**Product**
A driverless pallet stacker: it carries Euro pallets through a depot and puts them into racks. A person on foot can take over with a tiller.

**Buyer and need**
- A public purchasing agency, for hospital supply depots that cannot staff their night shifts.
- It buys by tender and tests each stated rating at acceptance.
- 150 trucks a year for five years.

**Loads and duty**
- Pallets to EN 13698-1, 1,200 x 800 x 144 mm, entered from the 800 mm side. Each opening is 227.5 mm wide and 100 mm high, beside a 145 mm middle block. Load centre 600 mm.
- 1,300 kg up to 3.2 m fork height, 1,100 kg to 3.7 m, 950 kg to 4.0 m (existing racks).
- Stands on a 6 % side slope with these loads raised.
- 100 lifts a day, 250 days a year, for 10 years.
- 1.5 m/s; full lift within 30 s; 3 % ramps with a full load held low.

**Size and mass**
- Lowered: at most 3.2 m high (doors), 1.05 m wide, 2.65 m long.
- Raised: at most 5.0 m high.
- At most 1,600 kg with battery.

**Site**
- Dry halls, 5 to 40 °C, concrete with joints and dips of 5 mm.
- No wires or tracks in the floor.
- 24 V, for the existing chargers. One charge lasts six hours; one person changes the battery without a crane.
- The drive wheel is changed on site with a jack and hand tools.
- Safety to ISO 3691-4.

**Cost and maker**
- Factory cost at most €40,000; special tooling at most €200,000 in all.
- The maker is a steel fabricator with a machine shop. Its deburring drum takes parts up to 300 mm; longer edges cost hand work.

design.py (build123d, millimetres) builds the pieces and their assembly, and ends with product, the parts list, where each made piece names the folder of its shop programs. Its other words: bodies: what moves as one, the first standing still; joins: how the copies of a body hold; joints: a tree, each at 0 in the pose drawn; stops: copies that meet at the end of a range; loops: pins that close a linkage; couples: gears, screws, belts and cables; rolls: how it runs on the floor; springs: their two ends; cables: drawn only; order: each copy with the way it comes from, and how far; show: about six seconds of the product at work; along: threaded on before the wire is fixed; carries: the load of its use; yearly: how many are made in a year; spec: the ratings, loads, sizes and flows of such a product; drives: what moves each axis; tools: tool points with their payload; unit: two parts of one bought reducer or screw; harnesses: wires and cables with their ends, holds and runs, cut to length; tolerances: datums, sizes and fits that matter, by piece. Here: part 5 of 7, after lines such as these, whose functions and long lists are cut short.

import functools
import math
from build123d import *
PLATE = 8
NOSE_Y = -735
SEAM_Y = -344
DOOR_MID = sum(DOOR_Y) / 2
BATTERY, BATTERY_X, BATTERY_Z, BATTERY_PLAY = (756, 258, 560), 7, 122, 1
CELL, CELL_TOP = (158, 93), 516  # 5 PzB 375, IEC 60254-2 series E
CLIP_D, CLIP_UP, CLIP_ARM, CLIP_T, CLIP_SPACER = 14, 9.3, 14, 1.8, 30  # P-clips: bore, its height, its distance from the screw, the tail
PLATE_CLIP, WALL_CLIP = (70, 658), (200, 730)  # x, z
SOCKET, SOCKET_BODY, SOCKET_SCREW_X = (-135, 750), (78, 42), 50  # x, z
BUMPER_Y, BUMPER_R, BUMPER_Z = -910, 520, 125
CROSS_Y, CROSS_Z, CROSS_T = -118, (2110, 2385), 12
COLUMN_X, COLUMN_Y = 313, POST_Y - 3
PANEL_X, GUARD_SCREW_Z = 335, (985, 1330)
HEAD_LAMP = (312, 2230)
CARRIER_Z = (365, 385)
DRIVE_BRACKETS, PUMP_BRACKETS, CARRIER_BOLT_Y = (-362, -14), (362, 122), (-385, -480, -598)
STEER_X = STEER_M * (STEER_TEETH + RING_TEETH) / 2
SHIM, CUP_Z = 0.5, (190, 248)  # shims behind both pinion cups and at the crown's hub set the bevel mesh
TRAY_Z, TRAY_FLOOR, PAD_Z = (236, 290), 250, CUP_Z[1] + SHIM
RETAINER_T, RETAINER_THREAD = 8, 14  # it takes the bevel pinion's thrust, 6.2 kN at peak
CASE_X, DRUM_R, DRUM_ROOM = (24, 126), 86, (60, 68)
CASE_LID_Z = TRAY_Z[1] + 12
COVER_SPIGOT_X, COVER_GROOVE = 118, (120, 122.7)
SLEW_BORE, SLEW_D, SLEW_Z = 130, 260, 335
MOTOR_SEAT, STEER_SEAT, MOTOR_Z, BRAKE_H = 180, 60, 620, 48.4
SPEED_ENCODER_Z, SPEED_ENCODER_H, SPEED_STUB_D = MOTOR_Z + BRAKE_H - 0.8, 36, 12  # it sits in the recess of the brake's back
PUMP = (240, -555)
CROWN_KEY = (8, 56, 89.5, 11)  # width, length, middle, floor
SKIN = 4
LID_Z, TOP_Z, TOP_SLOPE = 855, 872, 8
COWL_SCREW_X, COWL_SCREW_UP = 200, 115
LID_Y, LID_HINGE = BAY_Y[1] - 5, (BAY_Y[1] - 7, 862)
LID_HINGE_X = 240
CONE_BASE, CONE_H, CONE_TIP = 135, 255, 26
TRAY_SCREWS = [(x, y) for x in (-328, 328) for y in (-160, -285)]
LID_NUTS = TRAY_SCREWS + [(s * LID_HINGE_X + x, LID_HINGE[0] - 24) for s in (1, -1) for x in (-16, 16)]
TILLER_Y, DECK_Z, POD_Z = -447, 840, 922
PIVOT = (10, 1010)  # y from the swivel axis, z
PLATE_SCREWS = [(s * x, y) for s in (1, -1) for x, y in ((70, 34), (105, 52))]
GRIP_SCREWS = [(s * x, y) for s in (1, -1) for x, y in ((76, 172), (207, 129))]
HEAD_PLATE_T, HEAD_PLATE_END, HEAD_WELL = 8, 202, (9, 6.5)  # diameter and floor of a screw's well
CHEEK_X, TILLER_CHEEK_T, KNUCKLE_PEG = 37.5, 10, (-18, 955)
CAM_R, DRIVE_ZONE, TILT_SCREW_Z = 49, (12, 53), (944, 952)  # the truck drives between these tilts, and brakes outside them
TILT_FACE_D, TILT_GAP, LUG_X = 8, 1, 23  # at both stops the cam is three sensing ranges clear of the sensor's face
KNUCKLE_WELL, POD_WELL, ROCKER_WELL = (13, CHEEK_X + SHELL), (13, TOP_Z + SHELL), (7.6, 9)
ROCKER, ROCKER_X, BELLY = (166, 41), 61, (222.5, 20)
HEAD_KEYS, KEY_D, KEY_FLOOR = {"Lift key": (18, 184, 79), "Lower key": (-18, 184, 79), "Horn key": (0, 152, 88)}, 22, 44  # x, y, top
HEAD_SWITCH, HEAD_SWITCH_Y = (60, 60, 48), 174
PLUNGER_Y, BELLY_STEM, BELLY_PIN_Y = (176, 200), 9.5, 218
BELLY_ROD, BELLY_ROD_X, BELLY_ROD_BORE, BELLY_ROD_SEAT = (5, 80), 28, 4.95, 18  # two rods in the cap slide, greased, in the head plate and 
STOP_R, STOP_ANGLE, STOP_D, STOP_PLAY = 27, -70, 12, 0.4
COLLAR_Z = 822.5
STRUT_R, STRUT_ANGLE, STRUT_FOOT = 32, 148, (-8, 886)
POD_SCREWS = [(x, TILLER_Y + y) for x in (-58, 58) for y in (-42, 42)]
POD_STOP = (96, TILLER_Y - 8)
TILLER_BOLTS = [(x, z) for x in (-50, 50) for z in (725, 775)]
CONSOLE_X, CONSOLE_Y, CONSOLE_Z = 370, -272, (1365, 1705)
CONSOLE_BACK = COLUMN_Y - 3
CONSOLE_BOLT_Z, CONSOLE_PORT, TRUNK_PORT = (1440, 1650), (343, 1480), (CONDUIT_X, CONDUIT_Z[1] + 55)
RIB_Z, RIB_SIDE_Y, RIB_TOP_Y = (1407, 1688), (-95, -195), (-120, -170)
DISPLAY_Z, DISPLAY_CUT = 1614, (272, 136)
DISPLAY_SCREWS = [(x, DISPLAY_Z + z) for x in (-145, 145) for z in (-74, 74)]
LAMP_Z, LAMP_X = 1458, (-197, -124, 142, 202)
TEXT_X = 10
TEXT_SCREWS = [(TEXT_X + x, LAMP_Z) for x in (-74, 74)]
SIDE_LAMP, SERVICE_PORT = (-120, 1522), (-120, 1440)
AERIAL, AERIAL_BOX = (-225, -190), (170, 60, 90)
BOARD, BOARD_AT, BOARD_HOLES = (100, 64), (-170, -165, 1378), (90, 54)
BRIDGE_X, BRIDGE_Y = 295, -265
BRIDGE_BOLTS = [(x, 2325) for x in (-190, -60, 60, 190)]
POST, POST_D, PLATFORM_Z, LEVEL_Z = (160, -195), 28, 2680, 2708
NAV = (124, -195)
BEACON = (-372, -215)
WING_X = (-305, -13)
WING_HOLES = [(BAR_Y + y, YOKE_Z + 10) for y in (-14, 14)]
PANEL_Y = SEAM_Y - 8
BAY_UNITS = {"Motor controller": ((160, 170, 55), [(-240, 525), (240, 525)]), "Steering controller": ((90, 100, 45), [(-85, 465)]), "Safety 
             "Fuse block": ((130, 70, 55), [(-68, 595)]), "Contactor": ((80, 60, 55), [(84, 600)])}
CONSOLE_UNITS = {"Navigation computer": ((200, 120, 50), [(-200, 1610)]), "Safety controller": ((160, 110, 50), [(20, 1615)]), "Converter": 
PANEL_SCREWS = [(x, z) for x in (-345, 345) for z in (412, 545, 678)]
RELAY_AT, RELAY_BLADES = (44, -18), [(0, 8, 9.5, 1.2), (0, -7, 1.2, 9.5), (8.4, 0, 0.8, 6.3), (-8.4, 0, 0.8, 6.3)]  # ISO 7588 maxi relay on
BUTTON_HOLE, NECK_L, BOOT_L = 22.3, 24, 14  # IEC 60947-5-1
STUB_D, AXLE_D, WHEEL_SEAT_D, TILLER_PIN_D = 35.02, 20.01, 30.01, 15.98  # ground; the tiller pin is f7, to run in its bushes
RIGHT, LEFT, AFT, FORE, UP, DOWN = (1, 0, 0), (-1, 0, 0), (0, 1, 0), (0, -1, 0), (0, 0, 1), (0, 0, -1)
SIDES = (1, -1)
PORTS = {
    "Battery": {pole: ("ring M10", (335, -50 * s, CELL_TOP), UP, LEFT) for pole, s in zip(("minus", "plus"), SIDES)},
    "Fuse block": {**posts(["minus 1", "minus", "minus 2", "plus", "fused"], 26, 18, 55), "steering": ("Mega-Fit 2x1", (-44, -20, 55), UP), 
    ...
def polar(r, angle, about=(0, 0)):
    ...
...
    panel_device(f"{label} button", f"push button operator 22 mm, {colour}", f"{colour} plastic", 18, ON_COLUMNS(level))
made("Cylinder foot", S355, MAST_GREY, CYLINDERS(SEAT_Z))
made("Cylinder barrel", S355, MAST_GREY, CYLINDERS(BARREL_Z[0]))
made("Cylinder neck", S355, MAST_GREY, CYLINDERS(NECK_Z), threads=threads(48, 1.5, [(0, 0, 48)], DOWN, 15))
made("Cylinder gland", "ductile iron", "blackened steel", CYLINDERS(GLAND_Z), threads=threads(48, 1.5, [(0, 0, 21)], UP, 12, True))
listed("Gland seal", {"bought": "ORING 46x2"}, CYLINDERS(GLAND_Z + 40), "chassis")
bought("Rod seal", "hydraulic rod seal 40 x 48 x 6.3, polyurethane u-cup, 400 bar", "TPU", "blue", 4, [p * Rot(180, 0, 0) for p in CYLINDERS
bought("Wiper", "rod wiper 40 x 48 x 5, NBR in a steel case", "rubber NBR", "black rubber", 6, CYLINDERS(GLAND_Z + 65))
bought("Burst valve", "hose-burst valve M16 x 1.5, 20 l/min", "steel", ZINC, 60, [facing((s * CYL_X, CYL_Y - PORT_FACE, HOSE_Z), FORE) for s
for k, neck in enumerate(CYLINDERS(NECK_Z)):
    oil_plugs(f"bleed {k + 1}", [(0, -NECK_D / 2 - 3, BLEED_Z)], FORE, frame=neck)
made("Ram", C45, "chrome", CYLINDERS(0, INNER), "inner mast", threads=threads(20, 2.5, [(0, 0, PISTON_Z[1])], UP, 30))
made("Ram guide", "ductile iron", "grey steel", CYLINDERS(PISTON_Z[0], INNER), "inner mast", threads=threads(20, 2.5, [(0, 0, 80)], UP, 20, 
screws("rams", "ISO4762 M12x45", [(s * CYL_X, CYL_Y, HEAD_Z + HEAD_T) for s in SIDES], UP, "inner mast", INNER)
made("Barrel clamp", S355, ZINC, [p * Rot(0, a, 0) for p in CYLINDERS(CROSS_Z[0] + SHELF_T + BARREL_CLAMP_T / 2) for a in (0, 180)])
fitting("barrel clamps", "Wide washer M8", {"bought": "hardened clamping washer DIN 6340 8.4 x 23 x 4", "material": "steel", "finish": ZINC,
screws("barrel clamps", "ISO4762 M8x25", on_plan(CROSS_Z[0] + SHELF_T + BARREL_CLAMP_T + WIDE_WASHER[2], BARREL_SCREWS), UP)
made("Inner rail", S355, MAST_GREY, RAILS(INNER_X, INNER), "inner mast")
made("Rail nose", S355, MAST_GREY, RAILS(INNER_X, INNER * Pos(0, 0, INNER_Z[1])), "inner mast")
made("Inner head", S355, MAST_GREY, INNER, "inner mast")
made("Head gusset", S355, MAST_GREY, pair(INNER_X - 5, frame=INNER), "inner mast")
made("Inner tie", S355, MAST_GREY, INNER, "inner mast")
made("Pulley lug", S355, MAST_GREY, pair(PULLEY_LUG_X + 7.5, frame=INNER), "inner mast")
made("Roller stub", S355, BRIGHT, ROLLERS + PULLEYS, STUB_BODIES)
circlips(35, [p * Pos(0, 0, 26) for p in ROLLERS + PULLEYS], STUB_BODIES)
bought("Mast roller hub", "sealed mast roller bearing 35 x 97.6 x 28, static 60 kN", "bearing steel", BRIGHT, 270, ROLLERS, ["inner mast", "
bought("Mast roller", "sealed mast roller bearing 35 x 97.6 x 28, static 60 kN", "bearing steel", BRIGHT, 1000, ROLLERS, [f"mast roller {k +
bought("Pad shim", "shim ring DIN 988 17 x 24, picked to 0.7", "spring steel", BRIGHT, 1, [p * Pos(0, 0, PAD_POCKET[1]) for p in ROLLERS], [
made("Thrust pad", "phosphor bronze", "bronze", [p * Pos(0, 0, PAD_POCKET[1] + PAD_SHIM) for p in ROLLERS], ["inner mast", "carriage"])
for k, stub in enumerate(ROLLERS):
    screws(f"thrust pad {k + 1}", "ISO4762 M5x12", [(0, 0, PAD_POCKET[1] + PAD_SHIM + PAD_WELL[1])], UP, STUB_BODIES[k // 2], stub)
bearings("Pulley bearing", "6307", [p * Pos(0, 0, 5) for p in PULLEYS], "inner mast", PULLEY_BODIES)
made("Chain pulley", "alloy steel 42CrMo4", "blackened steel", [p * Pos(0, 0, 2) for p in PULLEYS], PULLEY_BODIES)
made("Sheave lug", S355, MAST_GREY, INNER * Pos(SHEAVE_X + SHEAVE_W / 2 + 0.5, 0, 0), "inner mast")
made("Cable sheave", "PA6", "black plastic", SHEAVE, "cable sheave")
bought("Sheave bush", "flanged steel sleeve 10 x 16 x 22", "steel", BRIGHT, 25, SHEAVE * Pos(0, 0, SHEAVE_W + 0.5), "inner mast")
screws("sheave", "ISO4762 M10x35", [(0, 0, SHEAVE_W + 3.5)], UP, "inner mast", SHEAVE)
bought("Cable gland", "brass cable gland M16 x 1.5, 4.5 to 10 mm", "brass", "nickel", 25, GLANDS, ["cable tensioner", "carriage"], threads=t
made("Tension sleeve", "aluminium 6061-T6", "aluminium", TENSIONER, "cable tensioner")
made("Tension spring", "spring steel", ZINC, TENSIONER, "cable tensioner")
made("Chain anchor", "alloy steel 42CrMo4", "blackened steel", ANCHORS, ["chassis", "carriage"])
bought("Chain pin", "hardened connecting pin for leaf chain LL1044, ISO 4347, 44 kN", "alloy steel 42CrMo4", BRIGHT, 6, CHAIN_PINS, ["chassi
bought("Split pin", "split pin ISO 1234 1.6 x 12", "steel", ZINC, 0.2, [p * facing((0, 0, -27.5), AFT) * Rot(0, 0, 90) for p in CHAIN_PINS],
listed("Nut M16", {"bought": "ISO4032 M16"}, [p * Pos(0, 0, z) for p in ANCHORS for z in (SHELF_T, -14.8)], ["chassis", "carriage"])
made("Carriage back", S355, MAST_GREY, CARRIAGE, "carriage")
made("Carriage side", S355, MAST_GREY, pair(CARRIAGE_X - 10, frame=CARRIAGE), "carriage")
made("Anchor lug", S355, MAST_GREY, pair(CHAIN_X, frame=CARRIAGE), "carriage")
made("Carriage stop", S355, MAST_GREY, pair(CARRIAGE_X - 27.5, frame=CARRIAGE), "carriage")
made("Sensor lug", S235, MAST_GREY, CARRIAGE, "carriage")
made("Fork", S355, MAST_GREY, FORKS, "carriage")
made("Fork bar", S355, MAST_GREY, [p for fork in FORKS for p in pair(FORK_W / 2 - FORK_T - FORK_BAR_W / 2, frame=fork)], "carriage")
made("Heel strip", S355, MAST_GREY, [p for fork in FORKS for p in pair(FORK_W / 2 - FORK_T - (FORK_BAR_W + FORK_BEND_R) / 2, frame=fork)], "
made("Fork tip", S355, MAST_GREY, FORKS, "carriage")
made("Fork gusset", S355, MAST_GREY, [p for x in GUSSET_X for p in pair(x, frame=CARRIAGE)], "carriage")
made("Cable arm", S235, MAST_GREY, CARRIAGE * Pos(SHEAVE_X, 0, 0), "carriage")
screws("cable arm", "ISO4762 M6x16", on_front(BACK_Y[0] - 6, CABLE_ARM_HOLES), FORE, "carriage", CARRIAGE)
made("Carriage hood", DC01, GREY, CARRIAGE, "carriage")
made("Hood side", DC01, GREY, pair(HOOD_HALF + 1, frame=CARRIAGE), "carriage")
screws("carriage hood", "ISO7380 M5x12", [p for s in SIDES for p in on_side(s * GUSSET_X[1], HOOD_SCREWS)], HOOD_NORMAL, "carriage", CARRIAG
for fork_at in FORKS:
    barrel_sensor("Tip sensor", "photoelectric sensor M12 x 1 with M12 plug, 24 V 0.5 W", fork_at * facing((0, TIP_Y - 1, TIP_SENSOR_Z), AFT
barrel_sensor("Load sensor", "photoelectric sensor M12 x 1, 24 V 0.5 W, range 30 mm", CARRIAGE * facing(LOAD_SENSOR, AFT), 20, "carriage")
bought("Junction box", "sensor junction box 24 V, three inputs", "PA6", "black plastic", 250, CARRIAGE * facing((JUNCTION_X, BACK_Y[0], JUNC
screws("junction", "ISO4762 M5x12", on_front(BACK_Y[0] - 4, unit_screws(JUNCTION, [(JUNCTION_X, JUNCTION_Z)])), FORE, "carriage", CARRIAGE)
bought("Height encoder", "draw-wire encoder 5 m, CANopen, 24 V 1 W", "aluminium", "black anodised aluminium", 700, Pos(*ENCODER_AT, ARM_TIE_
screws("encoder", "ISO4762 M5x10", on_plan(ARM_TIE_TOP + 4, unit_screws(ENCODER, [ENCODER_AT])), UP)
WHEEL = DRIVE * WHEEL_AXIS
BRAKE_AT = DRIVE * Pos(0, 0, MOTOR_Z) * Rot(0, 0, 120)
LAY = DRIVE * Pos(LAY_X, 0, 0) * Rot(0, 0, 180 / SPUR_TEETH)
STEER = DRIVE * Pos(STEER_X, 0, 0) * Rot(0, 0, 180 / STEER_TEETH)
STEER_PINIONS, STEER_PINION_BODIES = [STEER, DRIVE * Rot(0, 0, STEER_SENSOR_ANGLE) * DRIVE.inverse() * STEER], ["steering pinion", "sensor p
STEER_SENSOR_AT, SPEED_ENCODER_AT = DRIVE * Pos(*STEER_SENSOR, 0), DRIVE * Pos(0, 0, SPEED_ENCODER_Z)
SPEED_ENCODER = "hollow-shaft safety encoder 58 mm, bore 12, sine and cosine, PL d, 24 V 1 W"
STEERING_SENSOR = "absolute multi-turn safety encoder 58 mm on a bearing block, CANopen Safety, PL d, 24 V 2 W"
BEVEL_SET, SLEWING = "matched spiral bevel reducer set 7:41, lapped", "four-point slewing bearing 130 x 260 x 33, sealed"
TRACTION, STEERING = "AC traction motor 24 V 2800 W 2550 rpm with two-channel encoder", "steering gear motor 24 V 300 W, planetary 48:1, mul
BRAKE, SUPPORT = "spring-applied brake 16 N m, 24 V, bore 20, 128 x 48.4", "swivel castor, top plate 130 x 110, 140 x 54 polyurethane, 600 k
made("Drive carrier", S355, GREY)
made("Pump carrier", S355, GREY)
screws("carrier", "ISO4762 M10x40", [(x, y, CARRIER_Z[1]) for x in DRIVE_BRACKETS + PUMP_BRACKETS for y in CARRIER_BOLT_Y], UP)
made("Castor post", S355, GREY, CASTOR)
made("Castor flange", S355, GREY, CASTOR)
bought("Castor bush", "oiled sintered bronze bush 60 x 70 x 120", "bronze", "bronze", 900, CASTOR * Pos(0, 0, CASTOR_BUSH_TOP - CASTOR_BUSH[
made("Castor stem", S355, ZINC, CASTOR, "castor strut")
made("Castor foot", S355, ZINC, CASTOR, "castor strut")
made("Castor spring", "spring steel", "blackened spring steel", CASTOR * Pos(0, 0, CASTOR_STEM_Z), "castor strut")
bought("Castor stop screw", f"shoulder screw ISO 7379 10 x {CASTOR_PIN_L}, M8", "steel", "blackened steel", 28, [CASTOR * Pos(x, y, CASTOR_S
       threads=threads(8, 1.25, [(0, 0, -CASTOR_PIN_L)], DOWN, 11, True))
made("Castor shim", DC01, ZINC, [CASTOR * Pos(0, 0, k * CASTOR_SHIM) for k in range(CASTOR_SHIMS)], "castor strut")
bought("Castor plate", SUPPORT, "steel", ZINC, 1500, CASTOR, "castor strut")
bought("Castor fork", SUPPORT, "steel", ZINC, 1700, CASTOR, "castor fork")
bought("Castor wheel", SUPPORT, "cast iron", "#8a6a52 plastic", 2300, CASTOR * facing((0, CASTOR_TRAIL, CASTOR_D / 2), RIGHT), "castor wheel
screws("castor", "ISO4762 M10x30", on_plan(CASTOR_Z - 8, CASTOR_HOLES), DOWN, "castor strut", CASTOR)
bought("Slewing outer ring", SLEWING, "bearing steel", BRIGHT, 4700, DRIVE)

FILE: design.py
bought("Slewing inner ring", SLEWING, "bearing steel", BRIGHT, 3700, DRIVE, "gearbox")
screws("outer ring", "ISO4762 M8x35", on_plan(SLEW_Z + 11, SLEW_OUTER_HOLES), DOWN, frame=DRIVE)
screws("inner ring", "ISO4762 M8x70", on_plan(SLEW_Z + 28, SLEW_INNER_HOLES), UP, "gearbox", DRIVE)
made("Ring gear", "alloy steel 42CrMo4", "blackened steel", DRIVE, "gearbox")
made("Gear case", "cast iron", GREY, DRIVE, "gearbox")
made("Case lid", S355, "blackened steel", DRIVE, "gearbox")
screws("case lid", "ISO10642 M6x25", on_plan(CASE_LID_Z, CASE_LID_HOLES), UP, "gearbox", DRIVE)
made("Case cover", "cast iron", GREY, WHEEL, "gearbox")
listed("Cover seal", {"bought": "ORING 136x2"}, WHEEL * Pos(0, 0, sum(COVER_GROOVE) / 2), "gearbox")
bought("Bearing shim", "shim ring DIN 988 50 x 62 x 0.5", "spring steel", BRIGHT, 4, WHEEL * Pos(0, 0, 137.25), "gearbox")  # picked to set the wheel bearings' play
bought("Pinion shim", "shim ring DIN 988 37 x 47 x 0.5", "spring steel", BRIGHT, 3, [LAY * Pos(0, 0, z) for z in (CUP_Z[0] - SHIM, CUP_Z[1])], "gearbox")  # picked to the pinion's mounting distance
bought("Crown shim", "shim ring DIN 988 30 x 42 x 0.5", "spring steel", BRIGHT, 3, WHEEL * Pos(0, 0, 59.25), "drive wheel")  # picked to set the backlash
hardened_dowels(5, 20, [DRIVE * Pos(x, y, TRAY_Z[1] - 10) for x, y in CASE_DOWELS], "gearbox")
oil_plugs("drain", [(*DRAIN, CASE_X[1] + 8)], UP, "gearbox", WHEEL)
oil_plugs("filler", [(*FILLER, CASE_LID_Z)], UP, "gearbox", DRIVE)  # gear oil up to the spur wheel; lid and ring gear go on with flange sealant
bought("Breather", "gearbox breather plug with baffle and filter, taper thread M10 x 1", "brass", "brass", 15, DRIVE * facing(BREATHER, BREATHER_WAY), "gearbox", threads=threads(10, 1, [(0, 0, -1)], DOWN, 8, True))
screws("case cover", "ISO4762 M6x20", on_plan(CASE_X[1] + 8, COVER_HOLES), UP, "gearbox", WHEEL)
made("Bearing retainer", S355, "blackened steel", DRIVE, "gearbox")
screws("retainer", "ISO10642 M5x20", on_plan(PAD_Z + RETAINER_T, RETAINER_HOLES), UP, "gearbox", DRIVE)
bought("Wheel seal", "shaft seal 40 x 55 x 8, NBR", "rubber NBR", "black rubber", 14, WHEEL * Pos(0, 0, CASE_X[0] + 1), "gearbox")
bought("Motor seal", "shaft seal 45 x 62 x 8, NBR", "rubber NBR", "black rubber", 18, DRIVE * Pos(0, 0, 330), "gearbox")
bearings("Wheel bearing", "30206", [WHEEL * Pos(0, 0, 42), WHEEL * facing((0, 0, 137.25), DOWN)], "drive wheel", "gearbox")
made("Wheel shaft", "alloy steel 42CrMo4", BRIGHT, WHEEL, "drive wheel")
bought("Crown wheel", BEVEL_SET, "steel", BRIGHT, 1700, WHEEL, "drive wheel")
bought("Key 8x7x56", "parallel key DIN 6885 A 8 x 7 x 56", C45, BRIGHT, 24, WHEEL * Pos(CROWN_KEY[3], 0, CROWN_KEY[2]), "drive wheel")
made("End washer", S355, "blackened steel", WHEEL * Pos(0, 0, 136), "drive wheel")
screws("shaft end", "ISO4017 M10x20", [(0, 0, 140)], UP, "drive wheel", WHEEL)
bought("Drive wheel", "drive wheel 230 x 77, polyurethane on cast iron, five holes, 1200 kg", "cast iron", "#8a6a52 plastic", 8500, WHEEL, "drive wheel")
screws("wheel", "ISO4017 M12x25", on_plan(-4, WHEEL_HOLES), DOWN, "drive wheel", WHEEL)
bought("Bevel pinion", BEVEL_SET, "steel", BRIGHT, 310, LAY, "layshaft", threads=threads(16, 1.5, [(0, 0, 288)], DOWN, 10.5, True))
bearings("Pinion bearing", "30204", [LAY * Pos(0, 0, CUP_Z[0]), LAY * facing((0, 0, CUP_Z[1]), DOWN)], "layshaft", "gearbox")
made("Pinion spacer", C45, "steel", LAY * Pos(0, 0, 205.25), "layshaft")
made("Spur wheel", CASE_STEEL, BRIGHT, LAY, "layshaft")
listed("Pinion nut", {"bought": "ISO4035 M16x1.5"}, LAY * Pos(0, 0, 278), "layshaft")  # with thread locker
bought("Key 6x6x20", "parallel key DIN 6885 A 6 x 6 x 20", C45, BRIGHT, 5, [LAY * Pos(6.5, 0, 264), DRIVE * Pos(6.5, 0, MOTOR_Z + 12), *(p * Pos(6.5, 0, 320) for p in STEER_PINIONS)], ["layshaft", "traction rotor", *STEER_PINION_BODIES])
bought("Traction motor", TRACTION, "steel", "#2f3033 paint", 17000, DRIVE, threads=threads(6, 1, on_plan(MOTOR_Z, BRAKE_HOLES), DOWN, 16))
bought("Traction rotor", TRACTION, "steel", BRIGHT, 10000, DRIVE, "traction rotor")
screws("motor", "ISO4762 M10x30", on_plan(CARRIER_Z[1] + 14, MOTOR_HOLES), UP, frame=DRIVE)
made("Motor pinion", CASE_STEEL, BRIGHT, DRIVE, "traction rotor")
bought("Key 5x5x18", "parallel key DIN 6885 A 5 x 5 x 18", C45, BRIGHT, 3, DRIVE * Pos(5.5, 0, 268), "traction rotor")
circlips(17, DRIVE * Pos(0, 0, 255), "traction rotor")
bought("Brake body", BRAKE, S235, ZINC, 1718, BRAKE_AT, threads=threads(3, 0.5, on_plan(SPEED_ENCODER_Z - MOTOR_Z, BRAKE_BACK_HOLES), DOWN, 8))
bought("Brake armature", BRAKE, S235, "grey steel", 626, BRAKE_AT)
bought("Brake disc", BRAKE, "steel", "black paint", 255, DRIVE * Pos(0, 0, MOTOR_Z) * Rot(0, 0, -90), "traction rotor")
screws("brake", "ISO4762 M6x60", on_plan(MOTOR_Z + BRAKE_H, BRAKE_HOLES), UP, frame=DRIVE)
bought("Speed encoder", SPEED_ENCODER, "aluminium", "black anodised aluminium", 190, SPEED_ENCODER_AT)
bought("Speed encoder hub", SPEED_ENCODER, "steel", BRIGHT, 85, SPEED_ENCODER_AT, "traction rotor", threads=threads(3, 0.5, [(-11, 0, SPEED_ENCODER_H + 4)], RIGHT, 5))
screws("speed encoder", "ISO4762 M3x6", on_plan(1, SPEED_ENCODER_HOLES), UP, frame=SPEED_ENCODER_AT)
screws("speed encoder", "ISO4026 M3x5", [(-SPEED_STUB_D / 2 - 4, 0, SPEED_ENCODER_H + 4)], LEFT, "traction rotor", SPEED_ENCODER_AT)
bought("Steering motor", STEERING, "steel", "#2f3033 paint", 4800, DRIVE * Pos(STEER_X, 0, 0))
bought("Steering shaft", STEERING, "steel", BRIGHT, 700, STEER, "steering pinion")
screws("steering motor", "ISO4762 M6x25", on_plan(CARRIER_Z[1] + 10, STEER_HOLES), UP, frame=DRIVE)
bought("Steering sensor", STEERING_SENSOR, "aluminium", "black anodised aluminium", 480, STEER_SENSOR_AT)
bought("Steering sensor shaft", STEERING_SENSOR, "steel", BRIGHT, 590, STEER_PINIONS[1], "sensor pinion")
screws("steering sensor", "ISO4762 M5x12", on_plan(CARRIER_Z[1] + 4, STEER_SENSOR_HOLES), UP, frame=STEER_SENSOR_AT)
made("Steering pinion", CASE_STEEL, BRIGHT, STEER_PINIONS, STEER_PINION_BODIES)
circlips(20, [p * Pos(0, 0, 306.8) for p in STEER_PINIONS], STEER_PINION_BODIES)

# Hydraulic unit and power electronics
bought("Pump unit", "hydraulic power unit 24 V 3000 W, 12 l/min at 135 bar, 7 l tank, with check, relief and proportional lowering valves and a two-channel pressure sensor", "steel", "#2f3033 paint", 28000, Pos(*PUMP, CARRIER_Z[1]))
screws("pump", "ISO4762 M8x25", on_plan(CARRIER_Z[1] + 6, PUMP_HOLES), UP)
bought("Horn", "horn 24 V 12 W", "steel", "black paint", 180, Pos(*HORN, CARRIER_Z[1]), threads=threads(6, 1, [(0, 0, 0)], DOWN, 12, True))
made("Controller plate", "aluminium 6061-T6", "aluminium")
screws("controller plate", "ISO4762 M6x16", on_front(PANEL_Y, PANEL_SCREWS), FORE)
UNIT_RATINGS = {"Motor controller": ("AC motor controller 24 V 250 A, CAN, with a coil output and two-channel safe torque off", 2400), "Steering controller": ("steering controller 24 V 40 A, CAN, two-channel safe torque off", 600),
                "Safety IO module": ("safety input and output module 24 V 5 W, thirteen M12 ports, speed monitor, two outputs of two force-guided relays each", 550),
                "Fuse block": ("fuse block 24 V: 250 A main fuse, 2 A key fuse, minus bar, and a relay socket ahead of the 20 A, 15 A and 5 A control fuses", 600),
                "Contactor": ("main contactor 24 V 300 A, two poles in series, with mirror contact", 900), "Navigation computer": ("navigation computer 24 V 30 W with WLAN radio", 1600),
                "Safety controller": ("two-channel safety controller 24 V 8 W", 700), "Converter": ("isolated DC/DC converter 24 V to 24 V 200 W, fused outputs", 700)}
for wall_y, units in ((PANEL_Y, BAY_UNITS), (CONSOLE_BACK, CONSOLE_UNITS)):
    for label, (sizes, centres) in units.items():
        bought(label, UNIT_RATINGS[label][0], "aluminium", "black anodised aluminium", UNIT_RATINGS[label][1], [facing(p, FORE) for p in on_front(wall_y, centres)])
        screws(label, "ISO4762 M5x10", on_front(wall_y - 4, unit_screws(sizes, centres)), FORE)
bought("Key relay", "plug-in relay 24 V 70 A, drops 30 s after its input", "PA6", "black plastic", 45, PLACES["Fuse block"][0] * Pos(*RELAY_AT, BAY_UNITS["Fuse block"][0][2]))

# Covers
HINGES = pair(LID_HINGE_X, *LID_HINGE)
made("Cowl", "ABS", "#f28c00 plastic")
made("Cowl bracket", DC01, ZINC, pair(COWL_SCREW_X))
screws("cowl brackets", "ISO4762 M6x12", [(s * COWL_SCREW_X + x, y, CARRIER_Z[1] + 3) for s in SIDES for x, y in COWL_BRACKET_HOLES], UP)
for k, s in enumerate(SIDES):
    clinch_nuts(f"Cowl bracket-{k + 1}", 6, [(s * COWL_SCREW_X, SKIN + 3, COWL_SCREW_UP)], AFT, frame=RECESS)
screws("cowl", "ISO7380 M6x12", [(s * COWL_SCREW_X, 0, COWL_SCREW_UP) for s in SIDES], FORE, frame=RECESS, washer=6)
made("Top cover", "ABS", DARK)
made("Battery lid", DC01, ORANGE, HERE, "battery lid")
clinch_nuts("Battery lid-1", 5, on_plan(LID_Z - 2, LID_NUTS), DOWN, "battery lid")
made("Lid tray", "ABS", DARK, HERE, "battery lid")
screws("tray", "ISO7380 M5x8", on_plan(LID_Z + 3, TRAY_SCREWS), UP, "battery lid")
bought("Hinge fixed leaf", "torque hinge 56 mm, 5 N m", "zinc", "black paint", 55, HINGES)
bought("Hinge lid leaf", "torque hinge 56 mm, 5 N m", "zinc", "black paint", 50, HINGES, "battery lid")
screws("lid leaves", "ISO7380 M5x8", [spot(hinge, x, -24, -4) for hinge in HINGES for x in (-16, 16)], UP, "battery lid")
screws("fixed leaves", "ISO7380 M5x10", [spot(hinge, x, 4, 24) for hinge in HINGES for x in (-16, 16)], FORE)
CONE = Pos(10, -214, LID_Z + 37) * Rot(0, 90 + math.degrees(math.atan((CONE_BASE - CONE_TIP) / 2 / (CONE_H - 8))), 0) * Pos(-CONE_BASE / 2, 0, -8)
bought("Marker cone", "marker cone 255 mm", "PP", "#d8261c plastic", 150, CONE, "marker cone", prop=True)

# Tiller
STRUT = SWIVEL * facing((0, *STRUT_FOOT), STRUT_WAY)
ANGLE_SENSOR, GAS_SPRING = "hollow-shaft angle sensor, bore 60, two channels, 24 V 1 W", "gas spring with eyes 6/15, stroke 40, length 145, 400 N"
made("Tiller bracket", S235, GREY)

screws("tiller bracket", "ISO4017 M8x20", on_front(SEAM_Y - 10, TILLER_BOLTS), FORE)
made("Tiller housing", S355, GREY, SWIVEL)
made("Swivel stop", S355, GREY, SWIVEL)
bought("Swivel bush", "flanged bronze bush 60 x 65 x 25", "bronze", "bronze", 120, [SWIVEL * facing((0, 0, POD_Z), UP), SWIVEL * facing((0, 0, DECK_Z - 10), DOWN)])
made("Tiller spindle", S355, ZINC, SWIVEL, "tiller base")
circlips(60, SWIVEL * Pos(0, 0, DECK_Z - 14.15), "tiller base")
bought("Angle sensor", ANGLE_SENSOR, "PA6", "black plastic", 90, SWIVEL)
bought("Angle sensor ring", ANGLE_SENSOR, "steel", BRIGHT, 60, SWIVEL, "tiller base", threads=threads(3, 0.5, [(0, -35, COLLAR_Z)], AFT, 5))
screws("sensor collar", "ISO4026 M3x5", [(0, -34.975, COLLAR_Z)], FORE, "tiller base", SWIVEL)
screws("angle sensor", "ISO4762 M5x35", [(s * 54, 0, 804) for s in SIDES], DOWN, frame=SWIVEL)
made("Swivel dog", S355, ZINC, SWIVEL, "tiller base")
hardened_dowels(6, 55, SWIVEL * facing((-27.5, *STRUT_FOOT), RIGHT), "tiller base")
hardened_dowels(6, 50, SWIVEL * facing((-25, *STRUT_HEAD), RIGHT), "tiller")
hardened_dowels(STOP_D, 24, outward(20, *polar(STOP_R, STOP_ANGLE, PIVOT), SWIVEL), "tiller base")
made("Tiller cheek", S355, ZINC, pair(CHEEK_X - TILLER_CHEEK_T / 2, frame=SWIVEL), "tiller base")
bought("Tilt sensor", "inductive safety sensor, two channels, 24 V 0.5 W, 8 mm face, range 2 mm, surely off at 4 mm", "zinc", "black paint", 25, SWIVEL, "tiller base", threads=threads(3, 0.5, [(CHEEK_X - TILLER_CHEEK_T, PIVOT[0], z) for z in TILT_SCREW_Z], LEFT, 9))
screws("tilt sensor", "ISO4762 M3x16", [(CHEEK_X, PIVOT[0], z) for z in TILT_SCREW_Z], RIGHT, "tiller base", SWIVEL, washer=3)
made("Tiller pin", C45, BRIGHT, SWIVEL * facing((-CHEEK_X, *PIVOT), RIGHT), "tiller base")
screws("tiller pin", "ISO4026 M5x12", [(s * (CHEEK_X - TILLER_CHEEK_T / 2), PIVOT[0], PIVOT[1] + TILLER_PIN_D / 2 + 12) for s in SIDES], UP, "tiller base", SWIVEL)
made("Right knuckle shell", "ABS", DARK, SWIVEL, "tiller base")
made("Left knuckle shell", "ABS", DARK, SWIVEL, "tiller base")
bought("Gas spring tube", GAS_SPRING, S235, "black paint", 45, STRUT, "gas spring tube")
bought("Gas spring rod", GAS_SPRING, C45, "chrome", 23, STRUT, "gas spring rod")
bought("Strut spacer", "spacer sleeve 10 x 6.4 x 16", "PA6", "white plastic", 1, outward(3.5, *STRUT_HEAD, SWIVEL) + outward(3.5, *STRUT_FOOT, SWIVEL), ["tiller", "tiller base"])
made("Tiller lug", S355, "#28292c paint", pair(LUG_X, frame=TILLER), "tiller")
bought("Pivot bush", "flanged bronze bush 16 x 18 x 7, bore H9 when fitted", "bronze", "bronze", 5, outward(26, 0, 0, TILLER), "tiller")
made("Tiller arm", S235, "#28292c paint", TILLER, "tiller")
made("Head plate", S355, "#28292c paint", HEAD, "tiller")
made("Upper head shell", "PC-ABS", DARK, HEAD, "tiller")
made("Lower head shell", "PC-ABS", DARK, HEAD * Rot(0, 180, 0), "tiller")
screws("head", "TAPPING 4.2x19", on_plan(-HEAD_WELL[1], PLATE_SCREWS + GRIP_SCREWS), DOWN, "tiller", HEAD)
SWITCH_UNIT = "tiller switch unit 24 V 1 W, CAN: spring-centred travel sensor, sprung body-protection plunger, sprung lift, lower and horn keys"
bought("Head switch", SWITCH_UNIT, "PA6", "black plastic", 160, HEAD, "tiller")
bought("Rocker hub", SWITCH_UNIT, "POM", "black plastic", 10, HEAD, "travel rocker")
bought("Belly plunger", SWITCH_UNIT, "POM", "black plastic", 7, HEAD, "belly button")
for label, (x, y, _) in HEAD_KEYS.items():
    bought(label, SWITCH_UNIT, "POM", "#55585e plastic", 8, HEAD * Pos(x, y, 0), label.lower())
screws("head switch", "ISO4762 M5x10", on_plan(HEAD_PLATE_T / 2 + 4, unit_screws(HEAD_SWITCH, [(0, HEAD_SWITCH_Y)])), UP, "tiller", HEAD)
made("Rocker shaft", C45, "steel", HEAD * Pos(0, *ROCKER), "travel rocker")
made("Travel rocker", "ABS", "#1f6b60 plastic", outward(ROCKER_X, *ROCKER, HEAD), "travel rocker")
made("Belly button", "ABS", "#c0282d plastic", HEAD * facing((0, *BELLY), AFT), "belly button")
hardened_dowels(*BELLY_ROD, [HEAD * facing((s * BELLY_ROD_X, BELLY[0] + BELLY_ROD_SEAT, 0), FORE) for s in SIDES], "belly button")
bought("Belly pin", "spring pin ISO 8752 2 x 12", "spring steel", "blackened spring steel", 0.2, HEAD * facing((-6, BELLY_PIN_Y, BELLY[1]), RIGHT), "belly button")
for hand in SIDES:
    screws("knuckle", "ISO7380 M6x12", [(hand * KNUCKLE_WELL[1], *PIVOT)], (hand, 0, 0), "tiller base", SWIVEL, washer=6)
    screws("rockers", "ISO4762 M3x8", [(hand * (ROCKER_X + ROCKER_WELL[1]), *ROCKER)], (hand, 0, 0), "travel rocker", HEAD, washer=3)
made("Tiller pod", "ABS", DARK)
screws("pod", "ISO4762 M6x45", on_plan(POD_WELL[1], POD_SCREWS), UP, washer=6)
bought("Cover spacer", "spacer sleeve 16 x 7 x 32", "steel", ZINC, 41, [Pos(x, y, DECK_Z) for x, y in POD_SCREWS])
panel_device("Pod stop", "emergency stop button 22 mm, 40 mm head, twist release, 2 NC, short body", "red plastic", 55, [((*POD_STOP, POD_Z), UP)], 3)

# Console
made("Console base", DC01, MAST_GREY)
clinch_nuts("Console base-1", 5, on_front(COLUMN_Y, [p for unit in CONSOLE_UNITS.values() for p in unit_screws(*unit)]), AFT)
grommets("Console base-1", 30, 3, [(s * CONSOLE_PORT[0], COLUMN_Y, CONSOLE_PORT[1]) for s in SIDES], AFT)
grommets("Console base-1", 60, 3, on_front(COLUMN_Y, [TRUNK_PORT]), AFT)
screws("console", "ISO7380 M6x10", [(s * PANEL_X, CONSOLE_BACK, z) for s in SIDES for z in CONSOLE_BOLT_Z], FORE)
made("Console rib", S235, MAST_GREY, [p for z in RIB_Z for p in pair(CONSOLE_X - 8, 0, z)])
made("Console cover", DC01, MAST_GREY)
clinch_nuts("Console cover-1", 4, on_front(CONSOLE_Y + 2, DISPLAY_SCREWS + TEXT_SCREWS), AFT)
made("Console fascia", DC01, ORANGE)
fitting("Console cover-1", "Service plug", {"bought": "blind grommet for hole 22, wall 2", "material": "rubber EPDM", "finish": "black rubber", "grams": 3}, [(-CONSOLE_X, *SERVICE_PORT)], LEFT, 8)
made("Console lid", DC01, MAST_GREY)
screws("console lid", "ISO7380 M5x10", [(s * (CONSOLE_X - 8), y, CONSOLE_Z[1]) for s in SIDES for y in RIB_TOP_Y], UP)
for hand in SIDES:
    screws("console cover", "ISO7380 M5x10", [(hand * CONSOLE_X, y, z) for y in RIB_SIDE_Y for z in RIB_Z], (hand, 0, 0))
DISPLAY = facing((0, CONSOLE_Y - 2, DISPLAY_Z), FORE)
bought("Display", "touch display 11 inch, 24 V 10 W", "aluminium", "#f0a050 paint", 1100, DISPLAY)
bought("Display glass", "touch display 11 inch, 24 V 10 W", "glass", "#474358 paint", 120, DISPLAY)
screws("display", "ISO7380 M4x12", on_front(CONSOLE_Y - 7, DISPLAY_SCREWS), FORE)
bought("Text display", "text display 2 x 20, backlit, 24 V 2 W", "PC", "#b4e632 plastic", 120, facing((TEXT_X, CONSOLE_Y, LAMP_Z), FORE))
screws("text display", "ISO7380 M4x10", on_front(CONSOLE_Y - 4, TEXT_SCREWS), FORE)
ON_CONSOLE = [[((x, CONSOLE_Y, LAMP_Z), FORE)] for x in LAMP_X]
panel_device("Ready lamp", "signal lamp 22 mm, LED, 24 V 0.5 W, green", "#58e89a plastic", 20, ON_CONSOLE[0], 2)
panel_device("Automatic lamp", "signal lamp 22 mm, LED, 24 V 0.5 W, blue", "#4aa0ff plastic", 20, ON_CONSOLE[1], 2)
panel_device("Fault lamp", "signal lamp 22 mm, LED, 24 V 0.5 W, red", "#701c20 plastic", 20, ON_CONSOLE[2], 2)
panel_device("Key switch", "key switch 22 mm, off, manual and automatic, key free at off, three contacts 24 V 2 A", "nickel", 50, ON_CONSOLE[3], 2)
panel_device("Side lamp", "warning lamp, LED, 24 V 2 W, amber", "#e2601c plastic", 90, [((s * CONSOLE_X, *SIDE_LAMP), (s, 0, 0)) for s in SIDES], 2)
panel_device("Aerial", "WLAN aerial in a radome 170 x 60 x 90", "black plastic", 250, [((*AERIAL, CONSOLE_Z[1]), UP)], 2)
made("Interface board", "FR4", "green", Pos(*BOARD_AT))
bought("Standoff", "hexagon standoff M3 x 10, male and female", "brass", "nickel", 2, [Pos(x, y, CONSOLE_Z[0] + 3) for x, y in corners_of(*BOARD_HOLES, BOARD_AT)],
       threads=threads(3, 0.5, [(0, 0, 0)], DOWN, 3, True) + threads(3, 0.5, [(0, 0, 10)], DOWN, 7))
screws("board", "ISO4762 M3x6", on_plan(BOARD_AT[2] + 1.6, corners_of(*BOARD_HOLES, BOARD_AT)), UP)

# Mast head equipment
made("Sensor bridge", S235, MAST_GREY)
made("Bridge cheek", S235, MAST_GREY, pair(BRIDGE_X + 2))
clinch_nuts("Sensor bridge-1", 6, on_plan(CROSS_Z[1] - 4, POST_HOLES + YOKE_HOLES + BEACON_HOLES), DOWN)
grommets("Sensor bridge-1", POST_D - 6, 0, [(*POST, CROSS_Z[1] - 4)], DOWN)
grommets("Laser platform-1", POST_D - 6, 0, [(*POST, PLATFORM_Z + 6)], UP)
screws("bridge", "ISO4762 M8x25", on_front(CROSS_Y, BRIDGE_BOLTS), AFT)
made("Post foot", S235, MAST_GREY)
made("Laser post", S235, MAST_GREY, Pos(*POST, CROSS_Z[1] + 6))
made("Laser platform", S235, MAST_GREY)
screws("post", "ISO4762 M6x16", on_plan(CROSS_Z[1] + 6, POST_HOLES), UP)
made("Levelling plate", "aluminium 6061-T6", "aluminium")
screws("levelling", "ISO4017 M8x70", on_plan(PLATFORM_Z, LEVEL_HOLES), DOWN)
listed("Nut M8", {"bought": "ISO4032 M8"}, [Pos(x, y, z) for z in (PLATFORM_Z + 6, LEVEL_Z - 6.8, LEVEL_Z + 6) for x, y in LEVEL_HOLES], "chassis")
fitting("bridge nuts", "Nut M8", {"bought": "ISO4032 M8"}, on_front(CROSS_Y - CROSS_T - 4, BRIDGE_BOLTS), FORE, 12)
bought("Navigation laser", "navigation laser scanner 24 V 30 W, 360 degrees", "aluminium", "#3c4048 paint", 2400, Pos(*NAV, LEVEL_Z + 6), threads=threads(6, 1, [(x - NAV[0], y - NAV[1], 0) for x, y in NAV_HOLES], UP, 13))
screws("laser", "ISO4762 M6x16", on_plan(LEVEL_Z, NAV_HOLES), DOWN)
made("Beacon bracket", S235, MAST_GREY)
screws("beacon bracket", "ISO4762 M6x12", on_plan(CROSS_Z[1] + 4, BEACON_HOLES), UP)
panel_device("Beacon", "flashing beacon, LED, 24 V 5 W, amber", "#c85a1e plastic", 300, [((*BEACON, CROSS_Z[1] + 4), UP)], 4)
panel_device("Head lamp", "direction lamp, LED, 24 V 2 W, red", "#a8403a plastic", 70, [((s * HEAD_LAMP[0], CROSS_Y - CROSS_T, HEAD_LAMP[1]), FORE) for s in SIDES], CROSS_T)
made("Curtain yoke", S235, MAST_GREY)
made("Curtain plate", S235, MAST_GREY, CURTAIN_AT)
made("Wing bar", S235, MAST_GREY)
screws("yoke", "ISO4762 M6x12", on_plan(CROSS_Z[1] + 4, YOKE_HOLES), UP)
made("Left wing", DC01, "#23533c paint")
made("Right wing", S235, "#36423e paint")
for end, way in ((WING_X[0] - 3, LEFT), (WING_X[1] + 4, RIGHT)):
    screws("wings", "ISO7380 M6x12", on_side(end, WING_HOLES), way)

def copies(name, piece):
    return [place * piece for place in PLACES[name]]


def each(name, *numbers):
    return [f"{name}-{k}" for k in numbers or range(1, len(PLACES[name]) + 1)]


# ---------------------------------------------------------------- wiring
# Supply: the 24 V 375 Ah battery, two-pole, through the SB350 plug and 70 mm2 leads to the fuse block.
#   250 A fuse, main contactor: traction controller (motor, encoder, 1.25 A brake) and pump controller (motor, encoder, 1 A lowering valve); each 140 to 150 A at rated power, 110 A rms over a cycle.
#   2 A fuse: the key's first contact and the key relay, which feeds all the fuses below. At off the truck stops at once, the computer shuts down, and 30 s later nothing draws current.
#   20 A fuse: steering controller (15 A; motor and encoder).   5 A fuses: controller logic and the safety IO module (horn, contactor coil, scanners, sensors, safety encoders, tiller).
#   15 A fuse: the console's converter (5 A), whose fused outputs feed computer and laser, safety controller, display and interface board (lamps, beacon, text display).
# Mode: the key's other two contacts, manual and automatic, go to the safety controller, which enables the truck only while just one is closed.
# Stops: the pod stop goes to the safety IO module and the column stops to the safety controller, two channels each. On any of them, or a scanner, the IO module's force-guided relays
# open both leads of the brake and of the lowering valve, whatever the motor controllers do; it also drops the contactor and the two enable lines of all three controllers.
# It allows a reset only when the contactor's mirror contact has closed.
# The IO module has its own speed encoder on the traction motor and steering sensor on the ring gear. By them it picks the scanners' fields and limits the speed, and stops the truck if the drives report otherwise.
# By the pump's pressure sensor and the height encoder it stops the lift at the load chart's limit.
# The console's two enable lines and CAN return through the trunk's two 0V cores, the only bond to the converter's output. By hand, the tilt sensor brakes the truck at both ends of the tiller's arc.

HARNESSES = []
CUT_LENGTHS = {
    "Battery lead": [405, 180, 180], "Socket lead": [170, 205], "Contactor feed": [130], "Traction plus": [410], "Pump plus": [163, 190], "Traction minus": [175], "Pump minus": [185, 255],
    "Traction U": [165], "Pump U": [230], "Traction V": [230], "Pump V": [295], "Traction W": [300], "Pump W": [365], "Control loom": [180, 76, 80, 38, 83, 125, 225, 145],
    "Steering supply": [120], "Steering phases": [330], "Steering encoder": [350], "Brake loom": [33, 125, 145, 155, 185], "Lowering valve loom": [62, 105, 170, 150, 73, 125], "Horn cable": [230],
    "Bumper loom": [145, 145, 155, 335, 315, 455, 180, 495, 180], "Floor loom": [295, 300, 380, 170, 130, 66, 340], "Right lift hose": [335, 555, 240], "Left lift hose": [335, 750, 240],
    "Tiller cable": [465, 675, 70], "Angle sensor cable": [405], "Pod stop cable": [480], "Trunk": [200, 225, 305, 1135, 205, 105, 75, 260], "Console loom": [165, 265, 180, 200, 255, 180],
    "Lamp loom": [60, 85, 100, 225, 285, 180, 370], "Text display cable": [200], "Display cable": [170], "Aerial lead": [145], "Right column cable": [375, 345],
    "Left column cable": [375, 375], "Mast loom": [350, 100, 105, 600, 142, 202, 200, 560, 215, 230, 535, 2425, 370, 318, 455, 475], "Right tip cable": [180, 326, 326, 585, 210],
    "Left tip cable": [180, 326, 326, 585, 140], "Steering sensor cable": [265], "Speed encoder cable": [390], "Tilt sensor cable": [490], "Load sensor cable": [240, 195],
}
POWER, MINUS, PHASE = "70 mm2 silicone red", "70 mm2 silicone black", "50 mm2 silicone black"
DRIVE_AMPS, PHASE_AMPS, CONTROL_AMPS = 110, 150, 27.5
CORE_COLOURS = ("brown", "blue", "black", "white", "grey", "pink", "green", "yellow")
BUS = ("+24V", "0V", "CAN_H", "CAN_L")
ENCODER_NETS, SSI_NETS = ("+5V", "0V", "A", "B"), ("+5V", "0V", "Clock +", "Clock -", "Data +", "Data -")
SCREENED, SENSOR, TRAILING = ("2x2x0.25 screened twisted cable", 5.3), ("4x0.25 cable", 4.7), ("2x2x0.25 screened twisted robot cable", 5.3)
THREE_PAIRS, THREE_CORES, MAST_CABLE = ("3x2x0.25 screened twisted cable", 5.3), ("3x0.25 cable", 4), ("5x0.25 screened robot cable", 5.7)


def port(copy, name, offset=HERE, **more):
    """The plug or lug on one socket of a bought unit."""
    unit, _, number = copy.rpartition("-")
    frame = PLACES[unit][int(number) - 1] * offset
    plug, foot, way, *lug = PORTS.get(unit, PORTS["Scanner"])[name]
    out, row = (lug[0], way) if lug else (way, heading(facing(foot, way), RIGHT))
    return {"on": copy, "by": plug, "at": spot(frame, *(Vector(foot) + Vector(way) * socket_size(plug)[-1])), "out": heading(frame, out), "row": heading(frame, UP if "exit" in more else row),
            "keyed": f"label: {name}", **more}


def lead(copy, at, out, by="lead", **more):
    return {"on": copy, "by": by, "at": at, "out": out, **more}


def behind(copy, by="screw", boot=0):
    """The terminals at the back of a lamp or button."""
    name, _, number = copy.rpartition("-")
    frame = PLACES[name][int(number) - 1]
    return lead(copy, spot(frame, 0, 0, -NECK_L - boot), heading(frame, DOWN), by)


def board(ref):
    return {"board": "Interface board-1", "ref": ref, "keyed": f"label: {ref}"}


def tie(stage, host, at, normal, along, bundle, body="chassis", frame=HERE):
    """A tie mount on the host's face, and the hold on it."""
    mount = bought("Tie mount", "adhesive cable tie mount 19 x 19", "PA6", "black plastic", 1, frame * Plane(at, x_dir=along, z_dir=normal).location, body)
    FITTING_JOINS.append([mount[0], host, "glue"])
    FASTENINGS.setdefault(f"{stage} ties", []).append({"put": mount, "from": heading(frame, normal), "travel": 12})
    return {"tie": mount[0], "at": spot(frame, *(Vector(at) + Vector(normal) * (5.5 + bundle / 2))), "along": heading(frame, along)}


def breakout(at, along):
    return {"at": at, "along": along}


def harness(name, after, ends, runs, holds=None, cover=None, **conductors):
    """Runs name their ends and holds, with points between and their own words last; the free lengths come from the cut list."""
    lengths, laid = iter(CUT_LENGTHS.get(name, [])), []
    for run in runs:
        *way, words = run if isinstance(run[-1], dict) else [*run, {"cover": cover} if cover else {}]
        laid.append({"via": [word for item in way[:-1] for word in ([item, next(lengths, 0)] if isinstance(item, str) else [item])] + way[-1:], **words})
    HARNESSES.append({"name": name, "after": after, "ends": ends, "holds": holds or {}, "runs": laid, **conductors})


def pins(end, nets):
    """M8 and M12 plugs: CAN to CiA 303-1, sensors and outputs to IEC 60947-5-2. Other ends take the cores in turn."""
    if end.get("by") not in ("M8 4", "M12 4", "M12 5") or "0V" not in nets:
        return range(1, len(nets) + 1)
    return (2, 3, 4, 5) if nets == BUS else (1, 3, 4, 2, 5) if nets[0] == "+24V" else (4, 3)


def cable(kind, ends, start, end, nets=BUS, amps=0.4):
    cores = zip(nets, pins(ends[start], nets), pins(ends[end], nets), CORE_COLOURS)
    return {"kind": kind[0], "d": kind[1], "from": start, "to": end, "cores": [[net, str(a), str(b), colour, amps if k < 2 else 0.05] for k, (net, a, b, colour) in enumerate(cores)]}


def cordset(name, after, start, end, way, kind=SCREENED, nets=BUS, amps=0.4, **holds):
    ends = {"a": start, "b": end}
    harness(name, after, ends, [["a", *way, "b"]], holds, cables=[cable(kind, ends, "a", "b", nets, amps)])


def ready_made(name, after, start, end, way, kind, d, **holds):
    harness(name, after, {"a": start, "b": end}, [["a", *way, "b"]], holds, cables=[{"kind": kind, "d": d, "from": "a", "to": "b"}])


def power_cable(name, net, size, start, end, *way, amps=DRIVE_AMPS, **holds):
    harness(name, "Pump unit-1", {"a": start, "b": end}, [["a", *way, "b"]], holds, wires=[[net, "a.1", "b.1", size, amps]])


def supply(start, first, end, size, amps, net="+24V"):
    return [[net, f"{start}.{first}", f"{end}.1", f"{size} mm2 red", amps], ["0V", f"{start}.{first + 1}", f"{end}.2", f"{size} mm2 black", amps]]


def can_chain(*ends):
    cores = [["CAN_H", "3", "3", "yellow", 0.05], ["CAN_L", "4", "4", "green", 0.05]]
    return [{"kind": "2x0.25 twisted pair", "d": 4.2, "from": a, "to": b, "cores": cores} for a, b in zip(ends, ends[1:])]


def motor_wires(coil, amps):
    """A controller's encoder, and its coil, both of whose leads pass a relay contact of the safety IO module."""
    loop = [("out", "a.5", "io.1", "red"), ("+", "io.2", "coil.1", "red"), ("-", "coil.2", "io.3", "black"), ("return", "io.4", "a.6", "black")]
    return [*([net, f"a.{k + 1}", f"encoder.{k + 1}", f"0.25 mm2 {CORE_COLOURS[k]}", 0.1] for k, net in enumerate(ENCODER_NETS)),
            *([f"{coil} {net}", start, end, f"0.5 mm2 {colour}", amps] for net, start, end, colour in loop)]


def lamp_wires(plug, lamps):
    return [[net, f"{plug}.{2 * k + pin}", f"{lamp}.{pin}", f"0.25 mm2 {colour}", 0.2] for k, lamp in enumerate(lamps) for net, pin, colour in (("+24V", 1, "red"), (lamp.upper(), 2, "grey"))]


# Power cables
FUSES, CONTACTOR, IO, TRACTION_DRIVE, PUMP_DRIVE, STEERING_DRIVE = (functools.partial(port, copy) for copy in ("Fuse block-1", "Contactor-1", "Safety IO module-1", *each("Motor controller"), "Steering controller-1"))
POLES = [["B+", "a.1", "plus.1", POWER, 2 * DRIVE_AMPS + CONTROL_AMPS], ["0V", "a.2", "minus.1", MINUS, 2 * DRIVE_AMPS + CONTROL_AMPS]]
harness("Battery lead", "Battery plug-1", {"a": lead("Battery socket-1", PLUG_AT, AFT, "SB350", row=RIGHT, drawn="Battery plug-1", amps=350, mm2=70), "plus": port("Battery-1", "plus"), "minus": port("Battery-1", "minus")},
        [["a", (-95, -125, 738), (0, -140, 705), (90, -190, 668), "y"], ["y", "plus"], ["y", "minus"]],
        {"y": tie("battery", "Battery-1", (170, DOOR_MID, BATTERY_Z + CELL_TOP), UP, RIGHT, 28, "battery")}, wires=POLES)
harness("Socket lead", "Pump unit-1", {"a": lead("Battery socket-1", (SOCKET[0], SEAM_Y - 40, SOCKET[1]), FORE, row=RIGHT), "plus": FUSES("plus"), "minus": FUSES("minus")},
        [["a", (-124, -424, 735), (-97, -420, 670), "minus"], ["a", (-110, -428, 742), (-50, -422, 675), "plus"]], wires=POLES)
power_cable("Contactor feed", "B+ fused", POWER, FUSES("fused"), CONTACTOR("in"), (21, -420, 664), amps=2 * DRIVE_AMPS)
power_cable("Traction plus", "B+ switched", POWER, CONTACTOR("out 1"), TRACTION_DRIVE("plus"), (55, -445, 692), (-55, -462, 690), (-160, -440, 685))
power_cable("Pump plus", "B+ switched", POWER, CONTACTOR("out 2"), PUMP_DRIVE("plus"), (130, -403, 697), "c1", (280, -402, 690), c1=p_clip("bay clips", *on_front(SEAM_Y, [WALL_CLIP]), FORE, DOWN, CLIP_SPACER))
power_cable("Traction minus", "0V", MINUS, FUSES("minus 1"), TRACTION_DRIVE("minus"), (-165, -390, 668))
power_cable("Pump minus", "0V", MINUS, FUSES("minus 2"), PUMP_DRIVE("minus"), (-40, -394, 670), "c1", (240, -396, 662), c1=p_clip("bay clips", *on_front(PANEL_Y, [PLATE_CLIP]), FORE, UP, CLIP_SPACER))
for k, phase in enumerate("UVW"):
    power_cable(f"Traction {phase}", f"Traction {phase}", PHASE, TRACTION_DRIVE(phase), port("Traction motor-1", phase), (-318 + 10 * k, -462 - 12 * k, 655 + 22 * k), amps=PHASE_AMPS)
    power_cable(f"Pump {phase}", f"Pump {phase}", PHASE, PUMP_DRIVE(phase), port("Pump unit-1", phase), (155 + 8 * k, -472 - 12 * k, 722 + 22 * k), amps=PHASE_AMPS)

# Drive bay
harness("Control loom", "Pump unit-1",
        {"fuses": FUSES("controls"), "traction": TRACTION_DRIVE("logic"), "steering": STEERING_DRIVE("logic"), "io": IO("loom"), "coil": CONTACTOR("coil"), "pump": PUMP_DRIVE("logic")},
        [["traction", (-165, -440, 510), "y1"], ["fuses", (-72, -456, 566), "y1"], ["steering", "y1"], ["y1", "y2"], ["y2", "io"], ["y2", "coil"],
         ["y2", (100, -425, 548), "t1"], ["t1", (275, -438, 510), "pump"]],
        {"y1": breakout((-42, -474, 540), RIGHT), "y2": breakout((-4, -474, 540), RIGHT), "t1": tie("bay", "Motor controller-2", (200, PANEL_Y - 55, 540), FORE, RIGHT, 5)}, "tape",
        wires=[*(w for k, end in enumerate(("traction", "pump", "steering")) for w in supply("fuses", 2 * k + 1, end, 0.75, 1.5)), *supply("fuses", 7, "io", 0.75, 3),
               *supply("io", 5, "coil", 0.75, 0.8, "Contactor coil"), *([f"Mirror contact {k}", f"io.{8 + k}", f"coil.{2 + k}", "0.25 mm2 white", 0.05] for k in (1, 2)),
               *([f"Enable {k}", f"{start}.{pin + k}", f"{end}.{4 + k}", "0.25 mm2 orange", 0.05] for start, pin, end in (("io", 6, "steering"), ("steering", 4, "traction"), ("io", 6, "pump")) for k in (1, 2))],
        cables=can_chain("traction", "steering", "io", "pump"))
harness("Steering supply", "Pump unit-1", {"a": FUSES("steering"), "b": STEERING_DRIVE("supply")}, [["a", (-112, -462, 535), "b"]],
        wires=[["+24V", "a.1", "b.1", "AWG12 red", 15], ["0V", "a.2", "b.2", "AWG12 black", 15]])
harness("Steering phases", "Pump unit-1", {"a": STEERING_DRIVE("motor"), "b": port("Steering motor-1", "motor")}, [["a", (-103, -470, 470), (-92, -488, 620), (-85, -512, 678), "b"]], cover="sleeve",
        wires=[[f"Steering {phase}", f"a.{k + 1}", f"b.{k + 1}", "2.5 mm2 black", 13] for k, phase in enumerate("UVW")])
cordset("Steering encoder", "Pump unit-1", STEERING_DRIVE("encoder"), port("Steering motor-1", "encoder"), [(-58, -465, 470), (-52, -482, 620), (-54, -510, 678)], THREE_PAIRS, SSI_NETS, 0.1)
harness("Brake loom", "Pump unit-1",
        {"a": TRACTION_DRIVE("motor"), "encoder": port("Traction motor-1", "encoder"), "coil": lead("Brake body-1", spot(BRAKE_AT, 0, -64, 25.9), heading(BRAKE_AT, FORE)), "io": IO("brake")},
        [["a", "y"], ["y", (-122, -490, 530), (-113, -525, 521), "encoder"], ["y", (-140, -475, 590), (-143, -492, 638), "coil"], ["y", (-138, -440, 543), (-132, -385, 539), "t1"], ["t1", (5, -385, 550), (34, -425, 540), "io"]],
        {"y": breakout((-160, -450, 545), (0.7, -0.7, 0)), "t1": tie("bay", "Controller plate-1", (-75, PANEL_Y, 538), FORE, RIGHT, 5)}, "tape", wires=motor_wires("Brake", 1.25))
harness("Lowering valve loom", "Pump unit-1",
        {"a": PUMP_DRIVE("motor"), "encoder": port("Pump unit-1", "encoder"), "coil": port("Pump unit-1", "valve"), "pressure": port("Pump unit-1", "pressure"), "io": IO("valve")},
        [["a", "y"], ["y", (270, -452, 635), "encoder"], ["y", (335, -465, 617), (374, -525, 601), "coil"], ["y", (270, -430, 562), "t1"], ["pressure", (205, -435, 575), "t1"], ["t1", (130, -432, 550), (110, -432, 525), "io"]],
        {"y": breakout((300, -448, 590), UP), "t1": tie("bay", "Motor controller-2", (175, PANEL_Y - 55, 565), FORE, LEFT, 6)}, "tape",
        wires=[*motor_wires("Lowering valve", 1), *([net, f"io.{k + 5}", f"pressure.{k + 1}", f"0.25 mm2 {CORE_COLOURS[k]}", 0.05] for k, net in enumerate(("+24V", "0V", "Pressure 1", "Pressure 2")))])
cordset("Horn cable", "Horn-1", IO("horn"), lead("Horn-1", (HORN[0], HORN[1] + 32, CARRIER_Z[1] + 23), AFT), [(8, -500, 470), (-5, -575, 420)], ("2x0.5 cable", 5), ("Horn", "0V"), 0.5)
cordset("Steering sensor cable", "Horn-1", IO("steering"), port("Steering sensor-1", "bus"), [(100, -485, 442), (50, -515, 450), (35, -585, 450)], amps=0.1)
cordset("Speed encoder cable", "Horn-1", IO("speed"), port("Speed encoder-1", "bus"), [(45, -490, 520), (0, -550, 570), (-30, -578, 645), (-85, -570, 685)], THREE_PAIRS,
        ("+24V", "0V", "Sine +", "Sine -", "Cosine +", "Cosine -"), 0.05)

# Scanners and sensors under the chassis, and the lift hoses
BUMPER_ENDS = {"a": IO("scanner"), "b": IO("left"), "c": IO("right"), "scanner": port("Scanner-1", "bus", exit=AFT),
               **{hand: port(copy, "bus", after=copy, fitted_in_place=True) for hand, copy in zip(("right", "left"), each("Side sensor"))}}
harness("Bumper loom", "Horn-1", BUMPER_ENDS,
        [*([end, (x, -470, 410), "t1"] for end, x in (("a", 12), ("b", 26), ("c", 40))), ["t1", (10, -520, 262), (15, -670, 285), "t2"], ["t2", (-15, -700, 150), (-75, -675, 195), "scanner"],
         *(["t2", (20 + 4 * s, -704, 120), (20 + 6 * s, -740, 98), (20 + 50 * s, -778, 102), (s * 200, -795, 106), f"{hand} tie", (s * 372, -714, 108), (s * 410, -696, 109), hand] for hand, s in zip(("right", "left"), SIDES))],
        {"t1": tie("chassis", "Inner bracket-1", (DRIVE_BRACKETS[1] + 10, -478, 325), RIGHT, DOWN, 10), "t2": tie("chassis", "Skirt-1", (20, NOSE_Y + PLATE, 215), AFT, DOWN, 10),
         **{f"{hand} tie": {**tie("bumper", "Bumper deck-1", (s * 300, -775, BUMPER_Z - PLATE), DOWN, (s * 0.9, 0.436, 0), 5), "after": "Bumper deck-1"} for hand, s in zip(("right", "left"), SIDES)}},
        cables=[cable(SCREENED, BUMPER_ENDS, "a", "scanner"), *(cable(SENSOR, BUMPER_ENDS, a, b, ("+24V", "0V", f"{b} field 1", f"{b} field 2"), 0.1) for a, b in (("b", "left"), ("c", "right")))])
FLOOR_ENDS = {"a": IO("height"), "b": IO("load"), "encoder": port("Height encoder-1", "bus"), "scanner": port("Scanner-2", "bus", exit=DOWN, row=AFT)}
